**Background**

Growers of tall greenhouse crops need one worker at the upper part of the plants for whole shifts. The product is a battery-driven scissor lift trolley that runs on the heating pipes between the rows. The maker is a sheet-metal and welding shop.

**Goals**

- Carry one worker with tools and crop, 200 kg in all.
- Deck at 650 mm or lower when down and at least 1,300 mm when up, raised within 12 s.
- Travel at 55 m/min or more on the pipes, fully loaded, on slopes up to 1 degree.
- Move sideways along the level concrete path to the next row without being lifted by hand.
- Work 8 h on one charge: travelling a quarter of the time, with 100 lifts.
- Let the worker climb on and off at about 1.3 m, and come down without power.

**Constraints**

- Pipes are 51 mm in diameter at 550 mm centres. The trolley must not leave their ends with the deck raised.
- At most 850 mm wide, 1,850 mm long and 400 kg empty.
- It must stay upright on the pipes against a 200 N sideways pull, 1.1 m above the raised deck.
- EN 280 is the reference for the guard: 1,100 mm high, with a 150 mm toe board. Growers want sides low enough to work the crop over them. Any departure must be stated.
- The side guard takes 500 N outward; the boarding place takes 1,000 N downward.
- 24 V supply, to suit existing chargers; at most 1,150 W of drive power.
- Warm, humid air up to 40 °C, with dripping water.
- 300 a year, at a works cost of about €4,500. Tooling money covers one item. Steel stock is in inch sections.

---

**Loads that size the trolley**

I plan on 300 kg empty. A sum of the pieces comes nearer 350 kg, so I use that for drive and wheels: 550 kg loaded, or 5,400 N. For tipping, the lighter figure is the worse one.

**Reaching 1.3 m from a short chassis**

1. **One scissor stage.** Arms with 1,400 mm between end pivots fit the length limit. From 4.8 to 47 degrees they rise 1,400 × (sin 47° − sin 4.8°) = 907 mm, which takes the deck from 574 to 1,480 mm. Two stages of 700 mm arms rise as far, but raised they support the platform over 700 × cos 47° = 477 mm instead of 955 mm, and need more pivots.

2. **Two short hydraulic rams.** They push between the two scissor frames. Lowered, the deck rises 8.3 mm per millimetre of ram. With 200 kg of load and about 83 kg of moving structure, they need 283 × 9.81 × 8.3 = 23.0 kN. Two 32 mm plungers have 1,608 mm², so that is 143 bar; relief is at 180 bar. Electric screws would have only 301 − 210 = 91 mm beside their stroke for nut, bearing and gearbox.

3. **Two rams, not one.** They sit 50 mm either side of the middle on a 31.75 mm shaft. Its bending stress is 11,500 × 92.5 / 3,142 = 339 MPa. One central ram would give 23,000 × 285 / 4 / 3,142 = 522 MPa. The shaft is 42CrMo4, yield 750 MPa.

4. **Arms and pivots.** Arms are S355 tube, 44.45 × 25.4 × 4 mm, with doublers at the centre. Each centre pin carries about 11 kN on two bushes: 11,000 / (2 × 25 × 11.5) = 19 MPa. Acetal rollers run in folded channels, which need no machined rails. Padded rests take the lowered scissor with the rams still 5 mm from closed.

**Running on pipe and on concrete**

5. **Stepped wheels.** A 100 mm tread runs on the pipe, and a 150 mm flange outside it guides and also runs on concrete. Play is 4.5 mm a side. The wheel takes the one tooling item, a casting pattern. Turned from solid bar it would start at 16.6 kg for a part of about 8 kg, 1,200 times a year; the cost aim rules that out.

6. **Axles.** A 2 kN wheel load on the flange, 117 mm outside the bearing, gives 2,000 × 117 / 1,609 = 145 MPa in plain 25.4 mm C45 bar, and about 173 MPa where the sprocket's key seat weakens the drive axle. The stress reverses at every turn, so fatigue at that notch has to be worked out before release. The same pillow block serves axles, transfer shafts and the scissor's fixed end pivots.

7. **Chain drive.** A 100 mm motor around the axle would hang level with the pipe tops. I put it inside the chassis and use a 1:1 chain; its guard stays 10 mm above pipe-top level. The gearmotor gives 13 N m at 200 rpm: 63 m/min and 13 / 0.05 = 260 N. Rolling needs about 80 N and a 1 degree slope 94 N. The 2 N m motor brake holds 2 × 15 / 0.05 = 600 N.

**Changing rows**

8. **Four sideways wheels on linked cranks.** One ram swings both cross shafts, and a spring returns them. Each side's wheels hang from a beam on two equal cranks, so they stay upright. The 70 mm cranks drop 61 mm and raise the trolley 22 mm. The ram needs about 5,400 × 70 / 112 = 3.4 kN plus the spring's pull; it is rated 5 kN. Separate jacks would need their own hoses and synchronising. The wheels sit under the skirts, which keeps the width to 749 mm.

**Guarding someone who works over the side**

9. **High ends, low sides.** Gate, console and a hoop across the front reach about 1,105 mm above the deck. Without the hoop, the front would be no higher beside the console than the side rail. That rail stops at 915 mm above the mat so that the worker can reach over it. This departs from EN 280. A closed toe board stands 150 mm high round the deck, and its rear part swings with the gate; an open rail would let tools slip under it.

10. **Boarding.** A fixed ladder has its top rung at 1,246 mm. A lever on the chassis brings the platform's tread level with it. The tread's rear tie stops 180 mm short of the rungs to leave room for a leg.

**Power, cables and stopping**

11. **Batteries.** A shift takes 17 × 2 + 44 × 100 × 9 / 3,600 + 8 = 53 Ah. Two 12 V, 110 Ah gel blocks in series cover it and lie low in the chassis. Another pair would add 60 kg and could bring the empty trolley to 410 kg, over the limit of 400.

12. **Controls.** The motor board sits in an IP66 box. The stop button drops the contactor and a relay that sets the brake and shuts the valves. One sensor 118 mm beyond each axle looks for the right-hand pipe. With the deck raised, speed is held to 0.4 m/s.

13. **Cables and hoses.** The platform cable climbs the left outer arm, crosses to the inner frame and enters the post. The lift hose follows the right arm. Looms in the chassis are tied to rails on its walls.

**Making 300 a year**

- Chassis, tracks, skirts, toe boards and console: laser-cut and folded sheet. S235 serves generally; upper tracks and step are S355.
- Arms, braces and platform frame: sawn tube in inch sections, drilled in jigs where it needs holes, and welded. Pivot bosses are reamed in the welded frame.
- Guard rails and gate: bent tube, for the top rail in S355. Bumpers: bent flat bar.
- Axles and shafts: bright bar, cut and chamfered, with key seats and holes where needed. Centre pins: turned and ground.
- Rail wheels: sand-cast iron, turned and broached. Rollers: turned acetal.
- Deck: laser-cut aluminium, riveted to steel bearers.
- Frames are powder coated; axles and ladder are zinc plated.
- Bought: gearmotor, rams, power pack, bearings, chain, transfer wheels, batteries and switches.

**Assembly and service**

1. Weld and coat the frames; fit bumpers, sensors and panel.
2. Bolt axles and transfer frame under the chassis.
3. Fit transfer ram, gearmotor, chain and guard.
4. Fit power pack, switchgear and board box and wire them; then lower the batteries through their hatches and connect them.
5. Pin the scissor frames together, hang the rams and bolt the scissor down.
6. Push the lower tracks over their rollers; run the platform onto the upper ones.
7. Lay the platform and panel cables and the lift hose, bleed the oil, close the covers and fit the ladder.

For service, a bar through the lower tracks blocks the raised scissor. The hatches are reachable only then, so the fuses reset themselves when switched off.

**Check against the brief**

- 200 kg: lift force met, 143 of 180 bar; complete structure to be tested.
- Deck 574 and 1,480 mm: met. Rise in 210 / 24 = 8.8 s: met.
- 63 m/min with the deck down; 174 N needed at 1 degree, 260 N available: met. With the deck raised, travel is held to 24 m/min, short of the 55 asked for; the grower has still to be asked whether that will do. The driven axle's grip on wet pipes is to be tested. The loaded trolley won't start on a 5% concrete ramp.
- Sideways move: met by calculation, with 22 mm lift.
- Shift: met, 53 of 110 Ah.
- Boarding at 1.3 m: met. With the deck down, the top rung stands 672 mm above it and bars the way, so the worker raises the deck to leave. Without power that can't be done: a ladder that unlocks from the deck, or another way out, has to be worked out.
- Descent without power: missed for a worker alone. The lowering valve's pull knob is on the chassis, so a second person must work it. A second knob on the post must open the valve by a cable along the arm; its pull has to be tested.
- Pipe fit: met, with 4.5 mm of play a side. Stopping within 0.1 m at 0.4 m/s: to be tested. It takes at least 550 × 0.4² / (2 × 0.1) = 440 N, through one braked axle; if that slides on wet pipes, the raised speed must come down. At full speed with the deck down, it may run about 0.4 m onto the path. A marker before each row's end, read by a further sensor, must slow it in time, so that nobody there is hit.
- 749 × 1,645 mm: met. Mass 300 to 350 kg: met on estimate, to be weighed.
- Side pull: 200 × 2.56 = 512 N m against 300 × 9.81 × 0.275 = 809 N m, with the worker's weight right over one pipe: met.
- EN 280: missed at the sides, which stop at 915 mm. Markets that enforce it need a bar at 1,100 mm on each side that folds down for work over it; its hinges, latch and stops have to be worked out. With its bar down, a side still departs from EN 280.
- 500 N on the side rail: missed until its foot is proven. The top rail is 31.75 × 2.8 mm tube in S355, and its rear upright alone sees 500 × 900 / 1,696 = 265 MPa against a yield of 355. In 25.4 × 2 mm tube of S235, upright and mid-rail leg together would see 500 × 900 / 1,315 = 342 MPa against 235. With a folding bar up, the upright will see 500 × 1,100 / 1,696 = 324 MPa. Its foot weld, and the deck edge and bearers that hold it, have to be worked out.
- 1,000 N on the boarding place: 82 MPa in the tread's rear tie with all of it on the rear edge, and 1,000 × 400 / 4 / 414 = 242 MPa in a ladder rung, both against a yield of 355; the tread's sheet is to be tested.
- 24 V, 333 + 800 = 1,133 W: met.
- Heat and dripping water: sealed box, gel batteries and gasketed hatches; to be tested.
- Works cost: not costed, so not shown; material, hours and bought parts must be priced against €4,500 before release. One pattern, folded sheet, sawn stock, shared bearings and a brushed motor serve it.

The model that follows doesn't have the second lowering knob, a way out past the ladder without power, the sensor for the row-end marker, the folding side bars, a drive axle proven against fatigue or a proven foot for the side rail yet, and all of them hold up its release.

design.py (build123d, millimetres) builds the pieces and their assembly, and ends with product, the parts list, where each made piece names the folder of its shop programs. Its other words: bodies: what moves as one, the first standing still; joins: how the copies of a body hold; joints: a tree, each at 0 in the pose drawn; stops: copies that meet at the end of a range; loops: pins that close a linkage; couples: gears, screws, belts and cables; rolls: how it runs on the floor; springs: their two ends; cables: drawn only; order: each copy with the way it comes from, and how far; show: about six seconds of the product at work; along: threaded on before the wire is fixed; carries: the load of its use; yearly: how many are made in a year; spec: the ratings, loads, sizes and flows of such a product; drives: what moves each axis; tools: tool points with their payload; unit: two parts of one bought reducer or screw; harnesses: wires and cables with their ends, holds and runs, cut to length. Part 1 of 5:

FILE: design.py
"""Greenhouse pipe-rail trolley with one scissor stage. x across, y along the rails from the front face, z up."""
import math

from build123d import *


THIN, SKIN, SHEET, PLATE, THICK, SLAB = 1.52, 1.9, 3.04, 4.76, 6.35, 9.53
SHAFT, LEAD_IN = 25.4, 1  # bright bar for axles and cross shafts, and the chamfer on their ends
EDGE_BREAK = 0.3  # cut edges of sheet are broken by this, and drawn square
PITCH = {3: 0.5, 4: 0.7, 5: 0.8, 6: 1, 8: 1.25, 10: 1.5, 12: 1.75}
CORE = {4: 3.3, 5: 4.2, 6: 5, 8: 6.8, 10: 8.5}
CLEAR = {3: 3.4, 4: 4.5, 5: 5.5, 6: 6.6, 8: 9, 10: 11}
END_THREAD, END_DRILL = 30, 36  # depths of the tapped holes in shaft ends
END_WASHER_D, RIVET_HOLE, GROMMET_HOLE, PIVOT_HOLE = 40, 5, 12, 10.3
KEY, KEY_L, KEY_SEAT, KEY_TOP = 6.35, 25, 9.1, 15.7  # ANSI B17.1 key for a 1 inch shaft; floors from the axis
BLOCK_H, BLOCK_BOLTS, BLOCK_FOOT, BLOCK_L = 36.5, 105, 15, 140  # pillow block UCP205-16
RING_SHORT, RING_LONG, RING_D, BALLS_D, BALLS_W, GRUB_X, GRUB_L = 14.3, 19.8, 33.7, 46, 8, 15.6, 5

# Running gear
GAUGE, PIPE = 550, 51  # greenhouse pipe rail
FLANGE_D, FLANGE_W, TREAD_D, TREAD_W = 150, 45, 100, 70  # the flange runs on concrete
HUB_D, HUB_L, DISH_D, DISH_DEPTH = 46, 5, 110, 28
FLANGE_X = (GAUGE + PIPE) / 2 + 4.5
WHEEL_X, WHEEL_L = FLANGE_X - TREAD_W - HUB_L, HUB_L + TREAD_W + FLANGE_W
DISH_X = WHEEL_X + WHEEL_L - DISH_DEPTH
AXLE_Z, AXLE_YS, AXLE_L = FLANGE_D / 2, (140, 1480), 2 * DISH_X  # the end washers seat on the axle
AXLE_BLOCK_X, WHEEL_KEY_X = WHEEL_X - RING_LONG, 290

# Chassis
TUB_W, TUB_L, TOP_Z, LEDGE = 520, 1620, 336, 62
BELLY_Z = AXLE_Z + BLOCK_H
FLOOR_Z, ROOF_Z, HATCH_X = BELLY_Z + SHEET, TOP_Z - SHEET, TUB_W / 2 - LEDGE
SKIRT_X, SKIRT_Y, SKIRT_TOP, SKIRT_KNEE, HEM_Z = 359, 55, 250, 196, 82
BUMPER_T, BUMPER_H, BUMPER_Z, BUMPER_KINK, BUMPER_SWEEP, BUMPER_END, BUMPER_R = 12.7, 50.8, 120, 266, 22, 100, 25
NUT_BAR, AXLE_BEARER, AXLE_BEARER_Y = (25.4, 12.7, 136), (PLATE, 31.75), AXLE_YS[0] - 32
STUD_XS, STUD_Z, BUMPER_GAP = (-172, 0, 172), 100, 3  # the nuts lie in the open, under the belly
RECESS_W, RECESS_H, RECESS_D, RECESS_Z = 440, 132, 77, 256
PANEL_W, PANEL_H, PANEL_SCREWS = 296, 116, (278, 90)
PANEL_Y = SHEET + RECESS_D - SKIN - THIN
GAUGE_AT, SWITCH_AT, SOCKET_AT, LEVERS_AT, LEVER_DROOP = (-100, 10), (-25, 8), (62, 10), ((-56, -34), (38, -34)), 15  # the levers throw sideways
RELEASE_AT, RELEASE_Z, RELEASE_L = (-112, -34), 58, 30  # emergency lowering: its knob, and its cable's socket on the valve
TIE_BAR_X, TIE_BAR_Z, TIE_BAR_D, TIE_BAR_W, TIE_BAR_TIP = 237, 177, 150, 24, 60
SWITCH_DEPTH, SWITCH_STUD, DEVICE_DEPTH, TOGGLE_DEPTH, BUTTON_DEPTH, SENSOR_TAIL = 50, 13, 26, 20, 22, 30  # behind their panels
COVER_YS, COVER_GAP = (200, 830, 1460), 1
COVER_L = COVER_YS[1] - COVER_YS[0]
SEAT_W, SEAT_LAP, COVER_SCREW_X, COVER_SCREW_Y, FINGER_HOLE, FINGER_Y = 15, 9, 100, 140, 25, 270
GASKET_T, GASKET_GAP = 3, 2  # the foam is squeezed by a third
VENT, VENT_PITCH, VENT_COUNT, VENT_Z = (60, 10), (70, 18), 5, 314  # two rows of slots under the roof at each end, 116 cm2 in all
GLAND_X, GLAND_Y, DOWN_SENSOR = 150, 155, (100, 1500)
TOP_SENSOR_X, SENSOR_FACE, SENSOR_GAP = 218, 17, 3.6  # an 8 mm sensor is sure of a round bar at this gap
ROOF_PLUG_AT = (-140, 42)
RAIL_SENSOR_Y, RAIL_SENSOR_GAP, RAIL_SENSOR_L = 22, 12, 56  # one behind each bumper looks down on the right pipe, 118 ahead of its axle
SENSOR_TAB_W, SENSOR_TAB_LAP, WALL_GLAND_Z = 34, 7, 150
RAIL_SENSORS = [Vector(GAUGE / 2, y, AXLE_Z - TREAD_D / 2 + RAIL_SENSOR_GAP) for y in (RAIL_SENSOR_Y, TUB_L - RAIL_SENSOR_Y)]
TRACK_H, TRACK_LIP, TRACK_X, TRACK_FOOT, TRACK_YS = 73.6, 26, 256, 58, (830, 1522)
TRACK_BOLT_X, TRACK_BOLT_YS, LOCK_YS, LOCK_Z = 217, (880, 1030, 1265, 1500), (905, 1190, 1305), 22
REST_BAR, REST_Y, REST_LEAN, PAD_W, PAD_T, REST_BEAM = 25.4, 843, 18, 25, 4, (THICK, 31.75)  # 2.5 kN on each rest, 90 MPa in the beam
SERVICE_BAR_L, COTTER_X, COTTER_HOLE = 545, TRACK_X + 1.7, 3  # the clips lie outside the tracks
LADDER_X, LADDER_Y, LADDER_TOP, STILE_D, RUNG_D, RUNG_ZS = 200, 1561, 1330, 25.4, 19.05, (686, 966, 1246)  # set back 26 from the platform against shearing
SHOE_D, SHOE_H, SHOE_BOLTS, SHOE_PIN_Z = 31.75, 66, ((-32, 34), (32, 34)), 40
STILE_HOLE, STILE_FOOT, STILE_SHELF_Z = 26.2, 205, 215  # the stiles go on through the roof to a shelf
STILE_L, STILE_PIN = LADDER_TOP - STILE_FOOT, TOP_Z + THICK + SHOE_PIN_Z - STILE_FOOT

# Travel drive
CHAIN_PITCH, CHAIN_ROLLER, CHAIN_PLATE, CHAIN_INSIDE, CHAIN_W = 12.7, 8.51, 11.8, 7.75, 14.6  # ISO 606 08B-1
TEETH, TOOTH_W, SPROCKET_HUB, SPROCKET_L, CHAIN_LINKS, CHAIN_X = 14, 7.2, 43, 28, 36, 140
CHAIN_R = CHAIN_PITCH / 2 / math.sin(math.pi / TEETH)
CHAIN_SPAN = (CHAIN_LINKS - TEETH) / 2 * CHAIN_PITCH
REDUCER_H, REDUCER_X, REDUCER_L, REDUCER_FOOT, REDUCER_BOLTS, RATIO, MOTOR_L = 56, 108, 100, 15, (50, 124), 15, 160
MOTOR_Z, BRUSH_CAP, BRUSH_Z, BRAKE_D = FLOOR_Z + REDUCER_H, 59, 28, 87
BRAKE_LEVER, BRAKE_KNOB_AT = 74, (1592, 290)  # the brake's hand release, and its knob in the right wall
RELEASE_SWITCH, RELEASE_SWITCH_AT = (20, 22, 11), (0, 53, -REDUCER_L - MOTOR_L - 28.5)  # behind the release lever
CHAIN_SLOPE = math.degrees(math.asin((MOTOR_Z - AXLE_Z) / CHAIN_SPAN))
MOTOR_Y = AXLE_YS[1] - CHAIN_SPAN * math.cos(math.radians(CHAIN_SLOPE))
SPROCKET_KEY_X, SPROCKET_SCREW = CHAIN_X - 10, 14
FRONT_KEY_XS, DRIVE_KEY_XS = (-WHEEL_KEY_X, WHEEL_KEY_X), (-WHEEL_KEY_X, SPROCKET_KEY_X, WHEEL_KEY_X)
GUARD_X, GUARD_W, GUARD_H, GUARD_FLAT, HAT_FOOT = 133, 50, 75, 50, 18  # 4 under the chain; 10 above the pipes
GUARD_L, CHAIN_SLOT, CHAIN_SLOT_Y = GUARD_FLAT + 2 * GUARD_H, (30, 136), 1446

# Transfer wheels
ROCKER_YS, ROCKER_BLOCK_X, ROCKER_SWING = (400, 1135), 230, 54
CRANK_R, CRANK_DOWN = 70, 10  # the cranks lift the trolley within 10 degrees of level: the tyres shift 1, and its weight folds them back
CRANK_T, CRANK_HUB_D, CRANK_BORE, CRANK_EYE_D, CRANK_PIN_D = 19.05, 40, 25.5, 30, 8
CRANK_BUSH_D, CRANK_BUSH_L, CRANK_FLANGE_D, CRANK_FLANGE_T = 14, 8, 20, 1
CRANK_EYES = [Vector(0, y, AXLE_Z) + Vector(0, CRANK_R, 0).rotate(Axis.X, ROCKER_SWING - CRANK_DOWN) for y in ROCKER_YS]  # with the wheels raised
CASTOR_X, CASTOR_DROP, CASTOR_D, CASTOR_W = 308, 45, 80, 50  # under the skirts; a beam on two like cranks keeps each side's wheels upright
CASTOR_YS = (CRANK_EYES[0].Y - 130, CRANK_EYES[1].Y + 60)  # 190 kg on a front wheel with the rated load at the pedal
WHEEL_BEAM_Z, WHEEL_BEAM_END = 36, 30  # its underside above the cranks' eyes, and its ends beyond the wheels
LUG_EYE_D, LUG_W, LUG_LAP, BEAM_PIN_GRIP = 28, 44, 22, 32.3
CASTOR_HUB, CASTOR_PLAY = 51.6, 1.4  # the bent fork's width strays by 0.6, which leaves 0.8 to 2 of end play
WHEEL_FORK_W, WHEEL_FORK_GAP, WHEEL_FORK_TOE, WHEEL_SCREW_L = 38.1, CASTOR_HUB + CASTOR_PLAY, 15, 90
CLEVIS_W, CLEVIS_GAP, CLEVIS_PIN_D, CLEVIS_HOLE, CLEVIS_GRIP, LINK_WASHER = 22, 10.5, 12, 12.2, 22.3, 2.5
CLEVIS_GROOVE, CLIP_MOUTH = 11.5, 2  # for a circlip DIN 471 12 x 1
LEVER_X, LINK_R, RAM_R, JACK_CLOSED, JACK_STROKE, JACK_PORT = -206, 80, 126, 225, 115, (0, 30, -10)
LEVER_FACE, LINK_GAP, KEEL_H = LEVER_X + SLAB, LINK_WASHER + 0.3, 24
LEVER_WAY = Vector(0, 0, 1).rotate(Axis.X, ROCKER_SWING / 2)  # with the wheels raised
LINK_PINS = [Vector(LEVER_FACE, y, AXLE_Z) + LEVER_WAY * LINK_R for y in ROCKER_YS]
JACK_EYE = Vector(LEVER_X + SLAB / 2, ROCKER_YS[1], AXLE_Z) + LEVER_WAY * RAM_R
JACK_BASE = JACK_EYE - Vector(0, JACK_CLOSED, 0)
SPRING_ON_LINK, SPRING_D, SPRING_WIRE, SPRING_COILS, SPRING_FREE = 575, 28, 4.5, 73, 380  # 265 N at least: 4 bar to drive the oil home
SPRING_PINS = (Vector(LEVER_FACE, 517, JACK_EYE.Z), LINK_PINS[0] + Vector(LINK_GAP + SLAB, SPRING_ON_LINK, 0))
SPRING_WAY = Vector(0, SPRING_PINS[1].Y - SPRING_PINS[0].Y, SPRING_PINS[1].Z - SPRING_PINS[0].Z).normalized()
SPRING_ENDS = [Vector(LEVER_FACE + 28, p.Y, p.Z) + SPRING_WAY * s * (12 + SPRING_WIRE) / 2 for p, s in zip(SPRING_PINS, (-1, 1))]  # the hooks go round the screws
SPRING_L = (SPRING_ENDS[1] - SPRING_ENDS[0]).length
UP_SENSOR = Vector(-207, 1056, 152)

# Supply and power pack
BATTERY_W, BATTERY_L, BATTERY_H, BATTERY_SHELF = 175, 393, 190, 168  # EN 50342 size L6
BATTERY_X, BATTERY_YS, BATTERY_POLE, STRAP_YS = -16, (588, 1045), (58, 172), (600, 1045)
STRAP_W, STRAP_T, STRAP_INSIDE, BATTERY_STOP = 38.1, 2, BATTERY_W + 0.6, (THICK, 15.875, 120)
TIE_RAIL_W, TIE_RAIL_L, TIE_RAIL_X, TIE_RAIL_YS, TIE_RAIL_Z = 12, 460, 232, (430, 1290), 272
PACK_Y, PACK_AXIS, PACK_BOLTS, PACK_H, RELAY_X, FEED_X, RETURN_X, COIL_Y = 285, 58, 70, 110, 110, 150, 175, 24
PACK_FLANGE, CAVITY = 5, 19.05  # the valves screw into SAE 08 cavities, 3/4-16 UNF
RELAY_D, RELAY_H, RELAY_STUD, COIL_TOP, ELBOW_Y, ELBOW_Z, ELBOW_L = 48, 34, 11, 45, 70, 85, 40
CONTACTOR_AT, CONTACTOR_W, CONTACTOR_H, CONTACTOR_STUD, CONTACTOR_BOLTS = (150, 410), 54, 72, 18, 76
FUSES_AT, FUSES_H, FUSE_WAY, FUSE_STUD, FUSE_BOLTS = (178, 545), 24, 23, 18, (60, 74)
BOX_W, BOX_L, BOX_H, BOX_LID, BOX_WALL, BOX_AT, BOX_SCREWS = 175, 225, 85, 15, 3, (163.5, 835), (159, 209)
BOARD_W, BOARD_L, BOARD_T, BOARD_Z = 156, 112, 1.6, 13
BOX_GLAND_ZS = (26, 54)
BOX_GLANDS = {"supply": (56, -1, 0), "contactor": (28, -1, 0), "pack": (0, -1, 0), "panel": (-28, -1, 0), "platform": (-56, -1, 0), "motor": (42, 1, 0),
              "brake": (0, 1, 0), "up": (-28, 1, 0), "down": (-56, 1, 0), "top": (-56, 1, 1), "rear": (-28, 1, 1), "release": (0, 1, 1),
              "front": (42, -1, 1)}  # x, the end wall and the row; front and rear are the rail sensors'
GLAND_SIZES = {"Small gland": (16, 5, ["contactor", "brake", "up", "down", "top", "rear", "release", "front", "front wall", "rear wall"]),
               "Gland": (16, 7, ["pack", "panel", "platform", "roof"]),
               "Large gland": (16, 8.5, ["hose"]), "Power gland": (20, 10.3, ["supply", "motor"])}  # the thread, the bore to which the seal closes, and the places
GLAND_THREADS = {name: m for m, _, names in GLAND_SIZES.values() for name in names}
TERMINALS = {"supply": ["GND", "+24V", "VM"], "contactor": ["RUN", "CONTACTOR"], "pack": ["COILS", "PUMP", "LOWER", "SELECT"],
             "panel": ["+24V", "GND", "RAISE", "DESCEND", "WHEELS_OUT", "WHEELS_IN", "INHIBIT"], "platform": ["+24V", "GND", "CANH", "CANL", "STOP", "HOLD"],
             "motor": ["MB", "MA"], "brake": ["COILS", "BRAKE"], "release": ["HOLD", "RUN"],
             **{name: ["+24V", "GND", name.upper()] for name in ("up", "down", "top", "rear", "front")}}  # nets, from pin 1 on

# Scissor
ARM_W, ARM_H, ARM_WALL, HALF, ARM_END = 25.4, 44.45, 4, 700, 20
ANGLE, LOWEST, HIGHEST = 37, 4.8, 47
OUTER_X, INNER_X = 196, 160
FOOT_Y, FOOT_Z, FOOT_BLOCK_X = 105, TOP_Z + BLOCK_H, 235
RUN, RISE = HALF * math.cos(math.radians(ANGLE)), HALF * math.sin(math.radians(ANGLE))
HEAD_Z = FOOT_Z + 2 * RISE
OUTER = Pos(0, FOOT_Y + RUN, FOOT_Z + RISE) * Rot(ANGLE, 0, 0)  # each frame has y along its arms, from the centre pin
INNER = Pos(0, FOOT_Y + RUN, FOOT_Z + RISE) * Rot(-ANGLE, 0, 0)
BOSS_D, OUTER_BOSS_L, INNER_BOSS_L, PIN_D, BUSH_D, BUSH_FLANGE = 34.8, 32, 33.4, 25, 28, 1.5
PIN_L, PIN_HEAD_D, PIN_HEAD_L, PIN_SEAT, PIN_JOURNAL = 70.5, 34, 4, PIN_D + 0.04, PIN_D - 0.04
PIVOT_SHIM, ROLLER_SHIM = 1.5, 2  # packs of none to twice this take up the welded widths
UPPER_PLAY, LOWER_PLAY = 1, 0.5  # of a roller in its track; the lower tracks are set to their rollers before they are bolted
ARM_HOLES = ((SHAFT + 0.4, -HALF), (BOSS_D + 0.2, 0), (SHAFT + 0.4, HALF))
OUTER_DOUBLER, INNER_DOUBLER, FOOT_DOUBLER = (15.875, 310), (12.7, 220), (12.7, 150)  # depth, length
FRONT_REST_Y, FRONT_REST_L = -300, 34  # the inner arms' front halves land on these, 2.3 kN each, so the lower rollers don't lift
CROSS_TUBE_D, CROSS_TUBE_WALL, BRACE_AT, OUTER_BRACE_AT = 31.75, 2.8, (-332, -39), (610, -6)
BEAM_W, BEAM_H, BEAM_AT = 63.5, 25.4, (-106, -25.4)
ROLLER_D, ROLLER_W, ROLLER_FLOOR, ROLLER_BORE, ROLLER_EDGE = 66.4, 21, 4, 25.6, 5.5
RAM_X, RAM_TOP, RAM_FOOT = 50, (-440, 70), (-160, -6)
BARREL_D, BARREL_L, PLUNGER_D, RAM_STROKE, RAM_EYE_W, RAM_PORT, RAM_PORT_X = 42, 279, 32, 215, 44, 45, 28
BARREL_BORE, BARREL_FLOOR, COLLAR_D, COLLAR_L = 36, 21, 35, 8  # the collar meets the guide at the top: 95 MPa at the relief pressure
RAM_SHAFT_D, RAM_SHAFT_PLAY, SLEEVE_D, SLEEVE_WALL, CHEEK_W = 31.75, 0.5, 38.1, 2.9, 50
SLEEVE_GAP, CHEEK_HOLE, CHEEK_TAIL = 1.5, 32, -190  # the weld of a cheek ends where its arm bears under 100 MPa
RAM_PIN_D, RAM_PIN_L, FORK_GAP, BANJO_L, BANJO_Z = 16, 58, 33, 45, 10
RAM_PIN_GRIP, CLIP_GROOVE, CLIP_SLOT = FORK_GAP + 2 * SLAB + 0.3, 15.2, 1.1  # for a circlip DIN 471 16 x 1
INSIDE_X = INNER_X - ARM_W / 2
RAM_EYE, RAM_PIN = (INNER * Pos(0, *RAM_TOP)).position, (OUTER * Pos(0, *RAM_FOOT)).position
RAM_WAY = (RAM_PIN - RAM_EYE).normalized()

# Platform
PLATFORM_X, FRAME_Z, FRAME_W, FRAME_H, FRAME_WALL, FRAME_YS = 237, HEAD_Z + BLOCK_H, 38.1, 25.4, 3, (35, 1095)
FRAME_X, FRAME_TOP = PLATFORM_X - FRAME_W / 2, FRAME_Z + FRAME_H
UPPER_TRACK_YS, TRACK_STUB_Y, CROSS_BEAM_W = (795, 1522), 1500, 50.8
TIE_Y = 1355  # the step's rear edge passes the rungs at 180, the gap of ISO 13854 for a leg
UPPER_TRACK_BEND = 2  # inside radius in thicknesses, for S355
EDGE_W, EDGE_H, EDGE_Y, EDGE_WALL, LIGHT_WALL = 31.75, 22.225, 150, 2, 1.5
EDGE_TOP, DECK_X = FRAME_TOP + EDGE_H, PLATFORM_X - EDGE_W
STEP_T, STEP_X, STEP_YS = 2.28, PLATFORM_X - 10, (FRAME_YS[1] + SKIN, TIE_Y - EDGE_W / 2)  # a tread between ladder and deck
BEARER, BEARER_YS, RIVET_X, DECK_Y = 19.05, (183, 280, 480, 680, 880, 1083), 160, 172
DECK_Z = FRAME_TOP + BEARER + SHEET
POST, POST_WALL, POST_Y, POST_KNEE, NECK_L, CONSOLE_TILT = 44.45, 2.5, 122, 2305, 60, 30  # post, console and hoop guard the front end, to 1100 above the deck
POST_BACK, POST_FOOT_Z, GUSSET_W, GUSSET_H = POST_Y + POST / 2, FRAME_TOP + THICK, 95, 160
RAIL_X, RAIL_R, RAIL_WALL, UPRIGHT_Y = 221, 70, 2, 1010
TOP_RAIL_D, TOP_RAIL_WALL, RAIL_D, BRACE_D = 31.75, 2.8, 22.225, 25.4  # the stay lugs are cut from the braces' tube
TOP_RAIL_H, MID_RAIL_H = 900, 465  # above the platform's edge
TOE_TOP, TOE_LAP, TOE_GAP, TOE_FLANGE, GATE_TOE_XS = DECK_Z + 152, 18, 8, 15, (-203, 196)  # toe boards, 150 above the mat
MID_LEG_Y, FRONT_RAIL_Y = UPRIGHT_Y - (TOP_RAIL_D + RAIL_D) / 2, POST_BACK + RAIL_D / 2
STAY_KNEE, STAY_FOOT_Y, POST_FOOT_X, HOOP_YS = 170, 872, 150, (112, 270)
GATE_XS, GATE_H, GATE_HOOP, GATE_TAIL = (-170, 183), 1105, 570, 1310  # it guards the rear end, to 1100 above the deck, with no gap over 550
GATE_TOP = round(DECK_Z + GATE_H - RAIL_D / 2)
GATE_LOW = GATE_TOP - GATE_HOOP
GATE_Y = UPRIGHT_Y + (TOP_RAIL_D - RAIL_D) / 2
HINGE, HINGE_L, GATE_STOP_Z = Vector(GATE_XS[0], GATE_Y - RAIL_D, 1835), 230, 2060
TOOL_BOX, TOOL_BOX_Z, BAR_D, BAR_XS, BAR_Z, HOOK_X = (300, 115, 95), 2086, 15.875, (-125, 255), 2098, 135
TOOL_BOX_HOLE, TOOL_BOX_HOLES = 8, ((0, 66), (-30, 66))  # in each end
CARRIER_WALL, CARRIER_Y = 3, POST_Y - (POST + RAIL_D) / 2
PEDAL_Y, PEDAL_BOLTS, PEDAL_CABLE_Z, BRIDGE_W = 235, 100, DECK_Z + 16, 12

# Console: x to the worker's right, y up the slope, z toward the worker
CONSOLE_WAY = Vector(0, 1, 0).rotate(Axis.X, CONSOLE_TILT)
CONSOLE = Plane(Vector(0, POST_Y, POST_KNEE) + CONSOLE_WAY * (NECK_L + SHEET), (-1, 0, 0), CONSOLE_WAY).location * Pos(0, -6, 0)
CONSOLE_PLATE, CONSOLE_CASE, CONSOLE_DEPTH, CONSOLE_POSTS, NECK_AT = (220, 138), (190, 100), 60, (172, 82), (0, 6)
CASE_H = CONSOLE_DEPTH + THIN - GASKET_GAP
DESK_W, DESK_L, DESK_X, DESK_SCREWS, DESK_Z = 110, 88, -25, (100, 78), 10  # console board
STOP_AT, KNOB_AT, REVERSER_AT, LAMP_AT, BUTTONS_AT = (58, -6), (10, -22), (-28, -24), (-28, 24), ((-62, 22), (-62, -22), (2, 24))  # the buttons: raise, descend, reset
NECK_PLUG_X, PEDAL_PLUG, DESK_PLUG_AT = 6.5, ["+24V", "GND", "PEDAL"], (22, 9.5)
RESET_PLUG, RESET_PLUG_AT = ["STOP", "HOLD"], (22, -20)
SOUND_XS = (-73, -65, -57, -49, -41)
DESK_PLUG = {"stop": ["+24V", "STOP"], "speed": ["+3V3", "SPEED", "GND"], "reverser": ["FORWARD", "GND", "REVERSE"],
             "descend": ["DESCEND", "GND"], "raise": ["RAISE", "GND"], "lamp": ["+24V", "LAMP"], "second stop": ["STOPPED", "GND"]}

X, Y, Z = Vector(1, 0, 0), Vector(0, 1, 0), Vector(0, 0, 1)
SIDES = (-1, 1)
ON_BASE = (Align.CENTER, Align.CENTER, Align.MIN)


# ---- Places ----

def at(point, up, across=None):
    """A place whose z points along up."""
    return Plane(point, across or (Y if abs(Vector(up).X) > 0.9 else X), up).location


def along_x(x, y, z):
    return at((x, y, z), X)


def along_y(x, y, z):
    return at((x, y, z), -Y)


def corners(size, centre=(0, 0)):
    return [(centre[0] + i * size[0] / 2, centre[1] + k * size[1] / 2) for k in SIDES for i in SIDES]


def span(ends):
    return ends[1] - ends[0]


def middle(ends):
    return (ends[0] + ends[1]) / 2


def ram_length(angle):
    return (Vector(0, *RAM_TOP).rotate(Axis.X, -angle) - Vector(0, *RAM_FOOT).rotate(Axis.X, angle)).length


RAM_CLOSED = ram_length(HIGHEST) - RAM_STROKE
TOP_SENSOR_Y = FOOT_Y + 2 * HALF * math.cos(math.radians(HIGHEST)) + 4  # it sees the roller shaft just before the rams' collars land
REST_Z = FOOT_Z + (REST_Y - FOOT_Y) * math.tan(math.radians(LOWEST)) - (ARM_H / 2 + OUTER_DOUBLER[0] + PAD_T) / math.cos(math.radians(LOWEST))
FRONT_REST_Z = -FRONT_REST_Y * math.tan(math.radians(2 * LOWEST)) - (ARM_H / 2 + PAD_T) / math.cos(math.radians(2 * LOWEST))
REST_L = (REST_Z - TOP_Z - SHEET) / math.cos(math.radians(REST_LEAN))
BELLY_BLOCKS = [(s * x, y) for x, ys in ((AXLE_BLOCK_X, AXLE_YS), (ROCKER_BLOCK_X, ROCKER_YS)) for y in ys for s in SIDES]
REDUCER_HOLES = corners(REDUCER_BOLTS, (REDUCER_X - REDUCER_L / 2, MOTOR_Y))
GUARD_HOLES = [(GUARD_X, AXLE_YS[1] + s * (GUARD_L / 2 + HAT_FOOT)) for s in SIDES]
STRAP_HOLES = [(BATTERY_X + s * (STRAP_INSIDE / 2 + HAT_FOOT), y) for y in STRAP_YS for s in SIDES]
PACK_HOLES = [(0, PACK_Y + s * PACK_BOLTS / 2) for s in SIDES]
PACK_FLANGE_HOLES = corners((88, 88), (0, PACK_AXIS))
SWITCHGEAR_HOLES = [(CONTACTOR_AT[0] + s * CONTACTOR_BOLTS / 2, CONTACTOR_AT[1]) for s in SIDES] + corners(FUSE_BOLTS, FUSES_AT)[::3]
HATCH_YS = [middle(ys) for ys in zip(COVER_YS, COVER_YS[1:])]
COVER_SCREWS = corners((2 * COVER_SCREW_X, COVER_L - SEAT_W - COVER_GAP)) + corners((2 * HATCH_X - SEAT_W - COVER_GAP, 2 * COVER_SCREW_Y))
COVER_HOLES = [(x, centre + y) for centre in HATCH_YS for x, y in COVER_SCREWS]
TRACK_HOLES = [(s * TRACK_BOLT_X, y) for s in SIDES for y in TRACK_BOLT_YS]
STILES = [(s * LADDER_X, LADDER_Y) for s in SIDES]
SHOE_HOLES = [(s * LADDER_X + x, LADDER_Y + y) for s in SIDES for x, y in SHOE_BOLTS]
BEAM_HOLE_ZS = [middle(FRAME_YS) - FOOT_Y + s * BLOCK_BOLTS / 2 for s in SIDES]
BOARD_HOLES = corners((146, 62)) + corners((26, 96))  # the inner four stand between the terminal blocks
RIVET_HOLES = [(s * RIVET_X, y) for y in BEARER_YS for s in SIDES]
PEDAL_HOLES = [(s * PEDAL_BOLTS / 2, PEDAL_Y) for s in SIDES]

# Centre lines of the bent bars and tubes, from corner to corner
BUMPER_X = SKIRT_X + BUMPER_GAP + BUMPER_T / 2
BUMPER_CORNER = (BUMPER_X - BUMPER_KINK) * math.tan(math.radians(BUMPER_SWEEP))


def both_sides(half):
    return [(-x, y, z) for x, y, z in half] + half[::-1]


BUMPER_PATH = both_sides([(BUMPER_X, BUMPER_END, 0), (BUMPER_X, BUMPER_CORNER, 0), (BUMPER_KINK, 0, 0)])
TOP_RAIL_PATH = both_sides([(RAIL_X, UPRIGHT_Y, 0), (RAIL_X, UPRIGHT_Y, TOP_RAIL_H), (RAIL_X, POST_BACK + TOP_RAIL_D / 2, TOP_RAIL_H)])
STAY_LUG = Vector(RAIL_X, STAY_FOOT_Y, BRACE_D / 2)
STAY_END = STAY_LUG + (Vector(RAIL_X, MID_LEG_Y, STAY_KNEE) - STAY_LUG).normalized() * BRACE_D / 2
MID_RAIL_PATH = both_sides([tuple(STAY_END), (RAIL_X, MID_LEG_Y, STAY_KNEE), (RAIL_X, MID_LEG_Y, MID_RAIL_H), (RAIL_X, FRONT_RAIL_Y, MID_RAIL_H)])
FRONT_HOOP_PATH = both_sides([(RAIL_X, HOOP_YS[1], TOP_RAIL_H + TOP_RAIL_D / 2), (RAIL_X, HOOP_YS[1], GATE_TOP - EDGE_TOP), (RAIL_X, HOOP_YS[0], GATE_TOP - EDGE_TOP)])
GATE_PATH = [(GATE_XS[0], 0, 0), (GATE_XS[0], 0, GATE_TOP - GATE_TAIL), (GATE_XS[1], 0, GATE_TOP - GATE_TAIL),
             (GATE_XS[1], 0, GATE_LOW - GATE_TAIL), (0, 0, GATE_LOW - GATE_TAIL)]
GATE_BAR_L = -GATE_XS[0] - RAIL_D / 2
FORK_LEG, FORK_TOP = (WHEEL_FORK_GAP + THICK) / 2, CASTOR_DROP + WHEEL_BEAM_Z - THICK / 2
WHEEL_FORK_LINE = [(-FORK_LEG, -WHEEL_FORK_TOE), (-FORK_LEG, FORK_TOP), (FORK_LEG, FORK_TOP), (FORK_LEG, -WHEEL_FORK_TOE)]


# ---- Features that many pieces share ----

def drill(d, points, plane=Plane.XY):
    """Through holes, as a tool to subtract."""
    with BuildPart() as tool:
        with BuildSketch(plane):
            with Locations(*points):
                Circle(d / 2)
        extrude(amount=25, both=True)
    return tool.part


def turned(*profile):
    """A solid of revolution about z, from (radius, z) corners."""
    with BuildPart() as piece:
        with BuildSketch(Plane.XZ):
            Polygon(*profile, align=None)
        revolve(axis=Axis.Z)
    return piece.part


def ring(bore, d, length, edge=0):
    with BuildPart() as piece:
        with BuildSketch():
            Circle(d / 2)
            Circle(bore / 2, mode=Mode.SUBTRACT)
        extrude(amount=length)
        if edge:
            chamfer(piece.edges().filter_by(GeomType.CIRCLE), edge)
    return piece.part


def end_hole(m):
    """A blind tapped hole that goes down from z = 0."""
    core = CORE[m] / 2
    return turned((0, 0), (m / 2, 0), (m / 2, -END_THREAD), (core, -END_THREAD), (core, -END_DRILL), (0, -END_DRILL - 0.6 * core))


def round_stock(d, length, wall=0, tapped=0):
    """Bar or tube along z, about its middle."""
    with BuildPart() as piece:
        Cylinder(d / 2, length)
        if wall:
            Hole(d / 2 - wall)
        if tapped:
            with Locations(*[at(Z * s * length / 2, Z * s) for s in SIDES]):
                add(end_hole(tapped), mode=Mode.SUBTRACT)
    return piece.part


def shaft(length, d=SHAFT, tapped=0):
    """Bright bar along z with a lead-in at each end."""
    with BuildPart() as piece:
        add(round_stock(d, length, tapped=tapped))
        chamfer(piece.edges().filter_by(GeomType.CIRCLE).group_by(SortBy.RADIUS)[-1], LEAD_IN)
    return piece.part


def box_stock(w, h, length, wall=0):
    """Flat bar or rectangular tube along z, about its middle."""
    with BuildPart() as piece:
        with BuildSketch():
            if wall:
                RectangleRounded(w, h, 1.5 * wall)
                RectangleRounded(w - 2 * wall, h - 2 * wall, 0.5 * wall, mode=Mode.SUBTRACT)
            else:
                Rectangle(w, h)
        extrude(amount=length / 2, both=True)
    return piece.part


def bent_tube(path, d, wall=RAIL_WALL):
    with BuildPart() as piece:
        with BuildLine() as line:
            FilletPolyline(*path, radius=RAIL_R)
        with BuildSketch(Plane(path[0], z_dir=Vector(path[1]) - Vector(path[0]))):
            Circle(d / 2)
            Circle(d / 2 - wall, mode=Mode.SUBTRACT)
        sweep(path=line.wire())
    return piece.part


def folded(points, t, length, plane=Plane.XZ, inside=1):
    """Sheet folded to a section whose outside runs through points, turning left; the inside radius is in thicknesses."""
    with BuildPart() as piece:
        with BuildSketch(plane):
            with BuildLine():
                FilletPolyline(*points, radius=(inside + 1) * t)
                offset(amount=t, side=Side.LEFT)
            make_face()
        extrude(amount=length / 2, both=True)
    return piece.part


def tray(w, l, h, t):
    """A floor on z = 0 with four walls folded up, and a relief in each corner."""
    relief = 3 * t
    with BuildPart() as piece:
        for a, b, plane in ((w, l, Plane.XZ), (l, w, Plane.YZ)):
            add(folded([(-a / 2, h), (-a / 2, 0), (a / 2, 0), (a / 2, h)], t, b - 2 * relief, plane))
            with BuildSketch(plane):
                with Locations(*[(s * (a - t) / 2, (h + relief) / 2) for s in SIDES]):
                    Rectangle(t, h - relief)
            extrude(amount=b / 2 - t - 0.3, both=True)
    return piece.part


def strip(points, width, t):
    """Sheet folded along a centre line in the xz plane; the inside radius is t."""
    with BuildPart() as piece:
        with BuildSketch(Plane.XZ):
            with BuildLine():
                FilletPolyline(*points, radius=1.5 * t)
            trace(line_width=t)
        extrude(amount=width / 2, both=True, dir=Y)
    return piece.part


def hat_line(inside, height, t):
    leg, toe = (inside + t) / 2, inside / 2 + HAT_FOOT + 11
    return [(-toe, t / 2), (-leg, t / 2), (-leg, height + t / 2), (leg, height + t / 2), (leg, t / 2), (toe, t / 2)]


def hat(inside, height, width, t, hole):
    """A strap along x whose two feet stand on z = 0."""
    with BuildPart() as piece:
        add(strip(hat_line(inside, height, t), width, t))
        add(drill(hole, [(s * (inside / 2 + HAT_FOOT), 0) for s in SIDES]), mode=Mode.SUBTRACT)
    return piece.part


def plate(outline, t, holes=(), radius=0):
    """A cut plate on z = 0; holes are (diameter, points)."""
    with BuildPart() as piece:
        with BuildSketch() as sketch:
            Polygon(*outline, align=None)
            if radius:
                fillet(sketch.vertices(), radius)
        extrude(amount=t, dir=Z)
        for d, points in holes:
            with Locations(*points):
                Hole(d / 2)
    return piece.part


def oblong(x0, x1, y0, y1):
    return [(x0, y0), (x1, y0), (x1, y1), (x0, y1)]


def vents(plane):
    """Slots for the batteries' gas, as a tool to subtract."""
    with BuildPart() as tool:
        with BuildSketch(plane):
            with GridLocations(*VENT_PITCH, VENT_COUNT, 2):
                SlotOverall(*VENT)
        extrude(amount=2 * SHEET, both=True)
    return tool.part


def keyway():
    """The seat of a key in a shaft along x, open toward +z."""
    with BuildPart() as tool:
        with BuildSketch(Plane.XY.offset(KEY_SEAT)):
            SlotOverall(KEY_L, KEY)
        extrude(amount=KEY)
    return tool.part


# ---- Chassis ----

def make_tub():
    """Floor, both walls and both ledges from one sheet."""
    half, high = TUB_W / 2, TOP_Z - BELLY_Z
    ledge = Plane.XY.offset(high)
    with BuildPart() as tub:
        with Locations((0, TUB_L / 2)):
            add(folded([(-HATCH_X, high), (-half, high), (-half, 0), (half, 0), (half, high), (HATCH_X, high)], SHEET, TUB_L - 2 * SHEET))
        with Locations(*[(s * half, y) for s in SIDES for y in AXLE_YS]):
            Box(2 * (half - WHEEL_X - 1), 90, 44, mode=Mode.SUBTRACT)  # the treads stand in these
        with BuildSketch():
            with Locations((CHAIN_X, CHAIN_SLOT_Y)):
                RectangleRounded(*CHAIN_SLOT, 5)
            with Locations(*[(LEVER_X + SLAB / 2, y) for y in ROCKER_YS]):
                RectangleRounded(16, 92, 4)
            with Locations(*REDUCER_HOLES):
                SlotOverall(19, CLEAR[8], rotation=90)  # for tensioning the chain
        extrude(amount=SHEET, mode=Mode.SUBTRACT)
        add(drill(CLEAR[10], [(x, y + s * BLOCK_BOLTS / 2) for x, y in BELLY_BLOCKS for s in SIDES]), mode=Mode.SUBTRACT)
        add(drill(CLEAR[8], PACK_HOLES), mode=Mode.SUBTRACT)
        add(drill(CLEAR[6], GUARD_HOLES + STRAP_HOLES + SWITCHGEAR_HOLES), mode=Mode.SUBTRACT)
        add(drill(CLEAR[4], corners(BOX_SCREWS, BOX_AT)), mode=Mode.SUBTRACT)
        add(drill(CLEAR[10], corners((2 * FOOT_BLOCK_X, BLOCK_BOLTS), (0, FOOT_Y)), ledge), mode=Mode.SUBTRACT)
        add(drill(CLEAR[8], TRACK_HOLES + SHOE_HOLES[::3], ledge), mode=Mode.SUBTRACT)
        add(drill(STILE_HOLE + 2, STILES, ledge), mode=Mode.SUBTRACT)
        add(drill(12.2, [(-TOP_SENSOR_X, TOP_SENSOR_Y)], ledge), mode=Mode.SUBTRACT)
        for d, (y, z) in ((12.2, BRAKE_KNOB_AT), *[(16.2, (p.Y, WALL_GLAND_Z)) for p in RAIL_SENSORS]):
            add(drill(d, [(y, z - BELLY_Z)], Plane.YZ.offset(half)), mode=Mode.SUBTRACT)
        for s in SIDES:
            add(drill(20, [(1015, 272 - BELLY_Z)], Plane.YZ.offset(s * half)), mode=Mode.SUBTRACT)  # air inlet
    return tub.part


def end_plate(holes=()):
    return plate(oblong(-TUB_W / 2, TUB_W / 2, HEM_Z, TOP_Z), SHEET, [(10, [(x, STUD_Z) for x in STUD_XS]), *holes], 2 * SHEET)


def make_front_plate():
    with BuildPart() as front:
        add(end_plate([(CLEAR[8], [(s * TIE_BAR_X, TIE_BAR_Z) for s in SIDES])]))
        with BuildSketch():
            with Locations((0, RECESS_Z)):
                RectangleRounded(RECESS_W - 2 * SKIN, RECESS_H - 2 * SKIN, 4)
        extrude(amount=SHEET, mode=Mode.SUBTRACT)
    return front.part


def make_rear_plate():
    with BuildPart() as rear:
        add(end_plate())
        add(vents(Plane((0, VENT_Z, 0))), mode=Mode.SUBTRACT)
    return rear.part


def make_recess():
    with BuildPart() as recess:
        add(tray(RECESS_W, RECESS_H, RECESS_D, SKIN))
        with BuildSketch():
            RectangleRounded(PANEL_W - 40, PANEL_H - 20, 5)
        extrude(amount=SKIN, mode=Mode.SUBTRACT)
        add(drill(CLEAR[4], corners(PANEL_SCREWS)), mode=Mode.SUBTRACT)
        add(vents(Plane((0, RECESS_H / 2, RECESS_D / 2), X, Y)), mode=Mode.SUBTRACT)
    return recess.part


def make_panel():
    holes = [(CLEAR[4], corners(PANEL_SCREWS)), (22.3, [GAUGE_AT, SWITCH_AT, SOCKET_AT]), (12.2, [*LEVERS_AT, RELEASE_AT])]  # IEC 60947 holes of 22.3
    return plate(oblong(-PANEL_W / 2, PANEL_W / 2, -PANEL_H / 2, PANEL_H / 2), THIN, holes, 4)


def make_tie_bar():
    """Carries the cables behind the panel, on a screw of the front face. Its shape is"""
    with BuildPart() as bar:
        add(strip([(14, SKIN / 2), (-HAT_FOOT, SKIN / 2), (-HAT_FOOT, TIE_BAR_D), (TIE_BAR_TIP - TIE_BAR_X, TIE_BAR_D)], TIE_BAR_W, SKIN))
        add(drill(CLEAR[8], [(0, 0)]), mode=Mode.SUBTRACT)
    return bar.part


def make_front_top():
    return plate(oblong(-HATCH_X, HATCH_X, SHEET, COVER_YS[0] - 0.5), SHEET, [(16.2, [(s * GLAND_X, GLAND_Y) for s in SIDES]), (FINGER_HOLE, [ROOF_PLUG_AT])])


def make_rear_top():
    return plate(oblong(-HATCH_X, HATCH_X, COVER_YS[2] + 0.5, TUB_L - SHEET), SHEET, [(12.2, [DOWN_SENSOR]), (CLEAR[8], SHOE_HOLES[1:3]), (STILE_HOLE + 2, STILES)])


def make_cover():
    x, y = HATCH_X - COVER_GAP, (COVER_L - COVER_GAP) / 2
    return plate(oblong(-x, x, -y, y), SHEET, [(CLEAR[5], COVER_SCREWS), (FINGER_HOLE, [(0, FINGER_Y)])], 3)


def hatch_seat(lap, t, hole):
    """A band round both hatches, which reaches lap under the roof."""
    with BuildPart() as seat:
        add(plate(oblong(-HATCH_X - lap, HATCH_X + lap, COVER_YS[0] - lap, COVER_YS[2] + lap), t, [(hole, COVER_HOLES)], 3))
        with BuildSketch():
            with Locations(*[(0, y) for y in HATCH_YS]):
                RectangleRounded(2 * (HATCH_X - SEAT_W), COVER_L - 2 * SEAT_W, 5)
        extrude(amount=t, mode=Mode.SUBTRACT)
    return seat.part


def make_hatch_frame():
    return hatch_seat(SEAT_LAP, SHEET, 5)


def make_rest_beam():  # from wall to wall under the scissor's rests
    return box_stock(*REST_BEAM, TUB_W - 2 * SHEET)


def make_nut_plate():  # behind each pillow block
    with BuildPart() as bar:
        add(box_stock(*NUT_BAR))
        add(drill(10, [(0, s * BLOCK_BOLTS / 2) for s in SIDES], Plane.XZ), mode=Mode.SUBTRACT)
    return bar.part


def make_axle_bearer():  # carries an axle's load from its nut plates to the walls
    return box_stock(*AXLE_BEARER, TUB_W - 2 * SHEET)


def make_skirt():
    """Its upper edge meets the tub's wall at x = 0."""
    out = SKIRT_X - TUB_W / 2
    slope = math.atan2(SKIRT_TOP - SKIRT_KNEE, out)
    edge = SKIN * math.sin(slope)
    return folded([(out, 0), (out, SKIRT_KNEE - HEM_Z), (edge, SKIRT_TOP - HEM_Z - edge * math.tan(slope))], SKIN, TUB_L - 2 * SKIRT_Y)


def make_skirt_cap():
    out = SKIRT_X - TUB_W / 2
    return plate([(0, 0), (out, 0), (out, SKIRT_KNEE - HEM_Z), (0, SKIRT_TOP - HEM_Z)], SHEET)


def make_bumper():
    with BuildPart() as bumper:
        with BuildLine() as line:
            FilletPolyline(*BUMPER_PATH, radius=BUMPER_R)
        with BuildSketch(Plane(BUMPER_PATH[0], X, -Y)):
            Rectangle(BUMPER_T, BUMPER_H)
        sweep(path=line.wire())
    return bumper.part


def track(foot, length, inside=1):
    """A channel along y that opens toward -x; its heel is the origin."""
    return folded([(-foot, 0), (0, 0), (0, TRACK_H), (-TRACK_LIP, TRACK_H)], SHEET, length, inside=inside)


def make_right_track():
    centre = middle(TRACK_YS)
    with BuildPart() as piece:
        add(track(TRACK_FOOT, span(TRACK_YS)))
        add(drill(CLEAR[8], [(TRACK_BOLT_X - TRACK_X, y - centre) for y in TRACK_BOLT_YS]), mode=Mode.SUBTRACT)
        add(drill(BAR_D + 0.6, [(y - centre, LOCK_Z) for y in LOCK_YS], Plane.YZ), mode=Mode.SUBTRACT)  # for the service bar
        with BuildSketch():
            with Locations((-TRACK_FOOT, TOP_SENSOR_Y - centre)):
                SlotCenterToCenter(2 * (TOP_SENSOR_X - TRACK_X + TRACK_FOOT), 24)  # round the top sensor
        extrude(amount=SHEET, mode=Mode.SUBTRACT)
    return piece.part


def make_left_track():
    with BuildPart() as piece:
        add(make_right_track())
        mirror(about=Plane.YZ, mode=Mode.REPLACE)
    return piece.part


def make_right_rest():
    """Leans in from its track to under the outer arm."""
    with BuildPart() as rest:
        add(box_stock(REST_BAR, REST_BAR, 3 * REST_L))
        split(bisect_by=Plane((0, 0, 0), z_dir=Z.rotate(Axis.X, LOWEST).rotate(Axis.Y, REST_LEAN)), keep=Keep.BOTTOM)
        split(bisect_by=Plane((0, 0, -REST_L), z_dir=Z.rotate(Axis.Y, REST_LEAN)), keep=Keep.TOP)
    return rest.part


def make_left_rest():
    with BuildPart() as rest:
        add(make_right_rest())
        mirror(about=Plane.YZ, mode=Mode.REPLACE)
    return rest.part


def make_service_bar():
    """Stowed in the tracks' front holes."""
    with BuildPart() as bar:
        add(round_stock(BAR_D, SERVICE_BAR_L))
        add(drill(COTTER_HOLE, [(0, s * COTTER_X) for s in SIDES], Plane.YZ), mode=Mode.SUBTRACT)
    return bar.part


def make_stile_shelf():
    """Welded into a rear corner of the tub."""
    wall, rear = TUB_W / 2 - SHEET - LADDER_X, TUB_L - SHEET - LADDER_Y
    return plate([(-12, -28), (wall, -28), (wall, rear - 8), (wall - 8, rear), (-28, rear), (-28, -12)], PLATE, [(STILE_HOLE, [(0, 0)])])


def make_shoe_plate():
    return plate([(-24, -22), (24, -22), (46, 20), (46, 48), (-46, 48), (-46, 20)], THICK, [(CLEAR[8], SHOE_BOLTS), (STILE_HOLE, [(0, 0)])], 5)


def make_shoe_socket():
    with BuildPart() as socket:
        add(round_stock(SHOE_D, SHOE_H, CROSS_TUBE_WALL))
        add(drill(CLEAR[6], [(0, SHOE_PIN_Z - SHOE_H / 2)], Plane.YZ), mode=Mode.SUBTRACT)
    return socket.part


def make_ladder_stile():
    with BuildPart() as stile:
        add(round_stock(STILE_D, STILE_L, RAIL_WALL))
        add(drill(CLEAR[6], [(0, STILE_PIN - STILE_L / 2)], Plane.YZ), mode=Mode.SUBTRACT)
    return stile.part


def make_ladder_rung():
    with BuildPart() as rung:
        add(round_stock(RUNG_D, 2 * LADDER_X - 20, RAIL_WALL))
        add(drill(STILE_D, [(0, s * LADDER_X) for s in SIDES], Plane.XZ), mode=Mode.SUBTRACT)  # notched onto the stiles
    return rung.part


def make_battery_strap():
    return hat(STRAP_INSIDE, BATTERY_H, STRAP_W, STRAP_T, CLEAR[6])


def make_battery_stop():
    return box_stock(*BATTERY_STOP)


def make_tie_rail():  # a bridge on the tub's wall that the cables are tied to
    return strip(hat_line(TIE_RAIL_L, TUB_W / 2 - 1.5 * SHEET - TIE_RAIL_X, SHEET), TIE_RAIL_W, SHEET)

def make_chain_guard():
    """A skid with a ramp at each end."""
    side = [(GUARD_L / 2 + HAT_FOOT + 11, SKIN / 2), (GUARD_L / 2, SKIN / 2), (GUARD_FLAT / 2, GUARD_H + SKIN / 2)]
    with BuildPart() as guard:
        add(strip([(-x, z) for x, z in side] + side[::-1], GUARD_W, SKIN))
        add(drill(CLEAR[6], [(s * (GUARD_L / 2 + HAT_FOOT), 0) for s in SIDES]), mode=Mode.SUBTRACT)
    return guard.part


def make_guard_cheek():
    """Closes a side of the chain guard, and slips over the axle."""
    top, bottom = GUARD_L / 2 + 1, GUARD_FLAT / 2
    with BuildPart() as cheek:
        add(plate([(-bottom, -GUARD_H - SKIN), (bottom, -GUARD_H - SKIN), (top, -1), (-top, -1)], SKIN, radius=1))
        with BuildSketch():
            SlotCenterPoint((0, 0), (0, -BLOCK_H), SHAFT + 10)
        extrude(amount=SKIN, mode=Mode.SUBTRACT)
    return cheek.part


def make_sensor_tab():  # holds a rail sensor out from under a skirt cap
    half = SENSOR_TAB_W / 2
    return plate(oblong(-half, half, -half, SKIRT_Y - RAIL_SENSOR_Y + SENSOR_TAB_LAP), SHEET, [(18.2, [(0, 0)])], 4)


# ---- Running gear ----

def make_rail_wheel():
    """The hub bears on the pillow block at z = 0."""
    bore, tread, flange, face = SHAFT / 2 + 0.02, TREAD_D / 2, FLANGE_D / 2, HUB_L + TREAD_W
    floor = WHEEL_L - DISH_DEPTH
    with BuildPart() as wheel:
        add(turned((bore + 1, 0), (HUB_D / 2, 0), (HUB_D / 2, HUB_L), (tread - 2, HUB_L), (tread, HUB_L + 2), (tread, face),
                   (flange - 6, face), (flange, face + 6), (flange, WHEEL_L - 4), (flange - 4, WHEEL_L),
                   (DISH_D / 2, WHEEL_L), (DISH_D / 2 - 14, floor), (bore, floor), (bore, 1)))
        Box(KEY_TOP, KEY, WHEEL_L, align=(Align.MIN, Align.CENTER, Align.MIN), mode=Mode.SUBTRACT)
    return wheel.part


def axle(key_xs):
    with BuildPart() as piece:
        with Locations(along_x(0, 0, 0)):
            add(shaft(AXLE_L, tapped=10))
        with Locations(*[(x, 0) for x in key_xs]):
            add(keyway(), mode=Mode.SUBTRACT)
    return piece.part


def make_front_axle():
    return axle(FRONT_KEY_XS)


def make_drive_axle():
    return axle(DRIVE_KEY_XS)


def make_end_washer():
    return ring(CLEAR[10], END_WASHER_D, PLATE)


# ---- Transfer gear ----

def make_rocker_shaft():
    with BuildPart() as piece:
        add(shaft(2 * CASTOR_X + SHAFT + 2 * LEAD_IN))
        add(drill(CRANK_PIN_D, [(0, s * CASTOR_X) for s in SIDES], Plane.XZ), mode=Mode.SUBTRACT)
    return piece.part


def lever(length, holes):
    """It points along +y from its shaft."""
    with BuildPart() as piece:
        with BuildSketch():
            Circle(21)
            with Locations((0, length / 2)):
                SlotCenterToCenter(length, 30, rotation=90)
        extrude(amount=SLAB)
        for d, y in ((SHAFT + 0.2, 0), *holes):
            with Locations((0, y)):
                Hole(d / 2)
    return piece.part


def make_short_lever():
    return lever(LINK_R, [(CLEVIS_HOLE, LINK_R)])


def make_long_lever():
    return lever(RAM_R, [(CLEVIS_HOLE, LINK_R), (CLEVIS_HOLE, RAM_R)])


def make_wheel_crank(pinned=True):
    """Pinned to the end of a rocker shaft at the origin; its bushed eye lies along +x."""
    hub, eye = CRANK_HUB_D / 2, CRANK_EYE_D / 2
    lower, upper = [X.rotate(Axis.Z, s * math.degrees(math.acos((hub - eye) / CRANK_R))) for s in SIDES]
    with BuildPart() as crank:
        with BuildSketch():
            Polygon(lower * hub, X * CRANK_R + lower * eye, X * CRANK_R + upper * eye, upper * hub, align=None)
            Circle(hub)
            with Locations((CRANK_R, 0)):
                Circle(eye)
        extrude(amount=CRANK_T / 2, both=True)
        Hole(CRANK_BORE / 2)
        with Locations((CRANK_R, 0)):
            Hole(CRANK_BUSH_D / 2)
        if pinned:
            add(drill(CRANK_PIN_D, [(0, 0)], Plane.XZ), mode=Mode.SUBTRACT)
    return crank.part


def make_wheel_beam():  # on edge, 150 MPa over the front crank
    return box_stock(EDGE_H, EDGE_W, span(CASTOR_YS) + 2 * WHEEL_BEAM_END, EDGE_WALL)


def make_beam_lug():
    """One on each side of a crank's eye, which is the origin; it laps the side of the wheel beam."""
    half = [(LUG_EYE_D / 2, 0), (LUG_W / 2, WHEEL_BEAM_Z), (LUG_W / 2, WHEEL_BEAM_Z + LUG_LAP)]
    with BuildPart() as piece:
        with BuildSketch():
            Circle(LUG_EYE_D / 2)
            Polygon(*half, *[(-x, y) for x, y in half[::-1]], align=None)
        extrude(amount=PLATE)
        Hole(CLEVIS_HOLE / 2)
    return piece.part


def make_wheel_fork():
    """Holds the wheel's bolt, which lies along x, at both ends; its back is welded under the wheel beam."""
    with BuildPart() as fork:
        add(strip(WHEEL_FORK_LINE, WHEEL_FORK_W, THICK))
        for s in SIDES:
            add(drill(CLEVIS_HOLE, [(0, 0)], Plane.YZ.offset(s * FORK_LEG)), mode=Mode.SUBTRACT)
    return fork.part


def make_rocker_link():
    with BuildPart() as link:
        with BuildSketch():
            with Locations((span(ROCKER_YS) / 2, 0)):
                SlotCenterToCenter(span(ROCKER_YS), 26)
        extrude(amount=SLAB)
        with Locations((0, 0), (span(ROCKER_YS), 0)):
            Hole(CLEVIS_HOLE / 2)
        with Locations((SPRING_ON_LINK, 0)):
            Hole(10 / 2)
    return link.part


def make_anchor():
    """A keel on the floor with one horn for the return spring and one for the transfer ram, whose pin is the origin."""
    floor, spring, rear = FLOOR_Z - JACK_BASE.Z, SPRING_PINS[0].Y - JACK_BASE.Y, UP_SENSOR.Y - 12 - JACK_BASE.Y
    keel = floor + KEEL_H
    outline = [(spring - 45, floor), (rear, floor), (rear, keel), (45, keel), (16, -20), (14, 14), (-14, 14), (-70, keel),
               (spring + 35, keel), (spring + 14, 14), (spring - 14, 14)]
    return plate(outline, SLAB, [(CLEVIS_HOLE, [(0, 0)]), (10, [(spring, 0)])], 3)


def make_return_spring():
    """The coil's envelope."""
    bore, eye = SPRING_D - 2 * SPRING_WIRE, (SPRING_D - SPRING_WIRE) / 2
    with BuildPart() as spring:
        add(ring(bore, SPRING_D, SPRING_L))
        add(drill(bore, [(0, eye), (0, SPRING_L - eye)], Plane.XZ), mode=Mode.SUBTRACT)
    return spring.part


def make_sensor_bracket():
    return plate(oblong(-20, 10, FLOOR_Z - UP_SENSOR.Z, 14), SHEET, [(12.2, [(0, 0)])], 2)


# ---- Scissor ----

def make_arm():
    with BuildPart() as arm:
        add(box_stock(ARM_W, ARM_H, 2 * (HALF + ARM_END), ARM_WALL))
        for d, z in ARM_HOLES:
            add(drill(d, [(0, z)], Plane.YZ), mode=Mode.SUBTRACT)
    return arm.part


def make_arm_cap():
    return plate(oblong(-ARM_W / 2, ARM_W / 2, -ARM_H / 2, ARM_H / 2), SKIN, [(3, [(0, 0)])], 1.5 * ARM_WALL)  # vent


def make_outer_doubler():
    return box_stock(ARM_W, *OUTER_DOUBLER)


def make_inner_doubler():
    return box_stock(ARM_W, *INNER_DOUBLER)


def make_foot_doubler():
    return box_stock(ARM_W, *FOOT_DOUBLER)
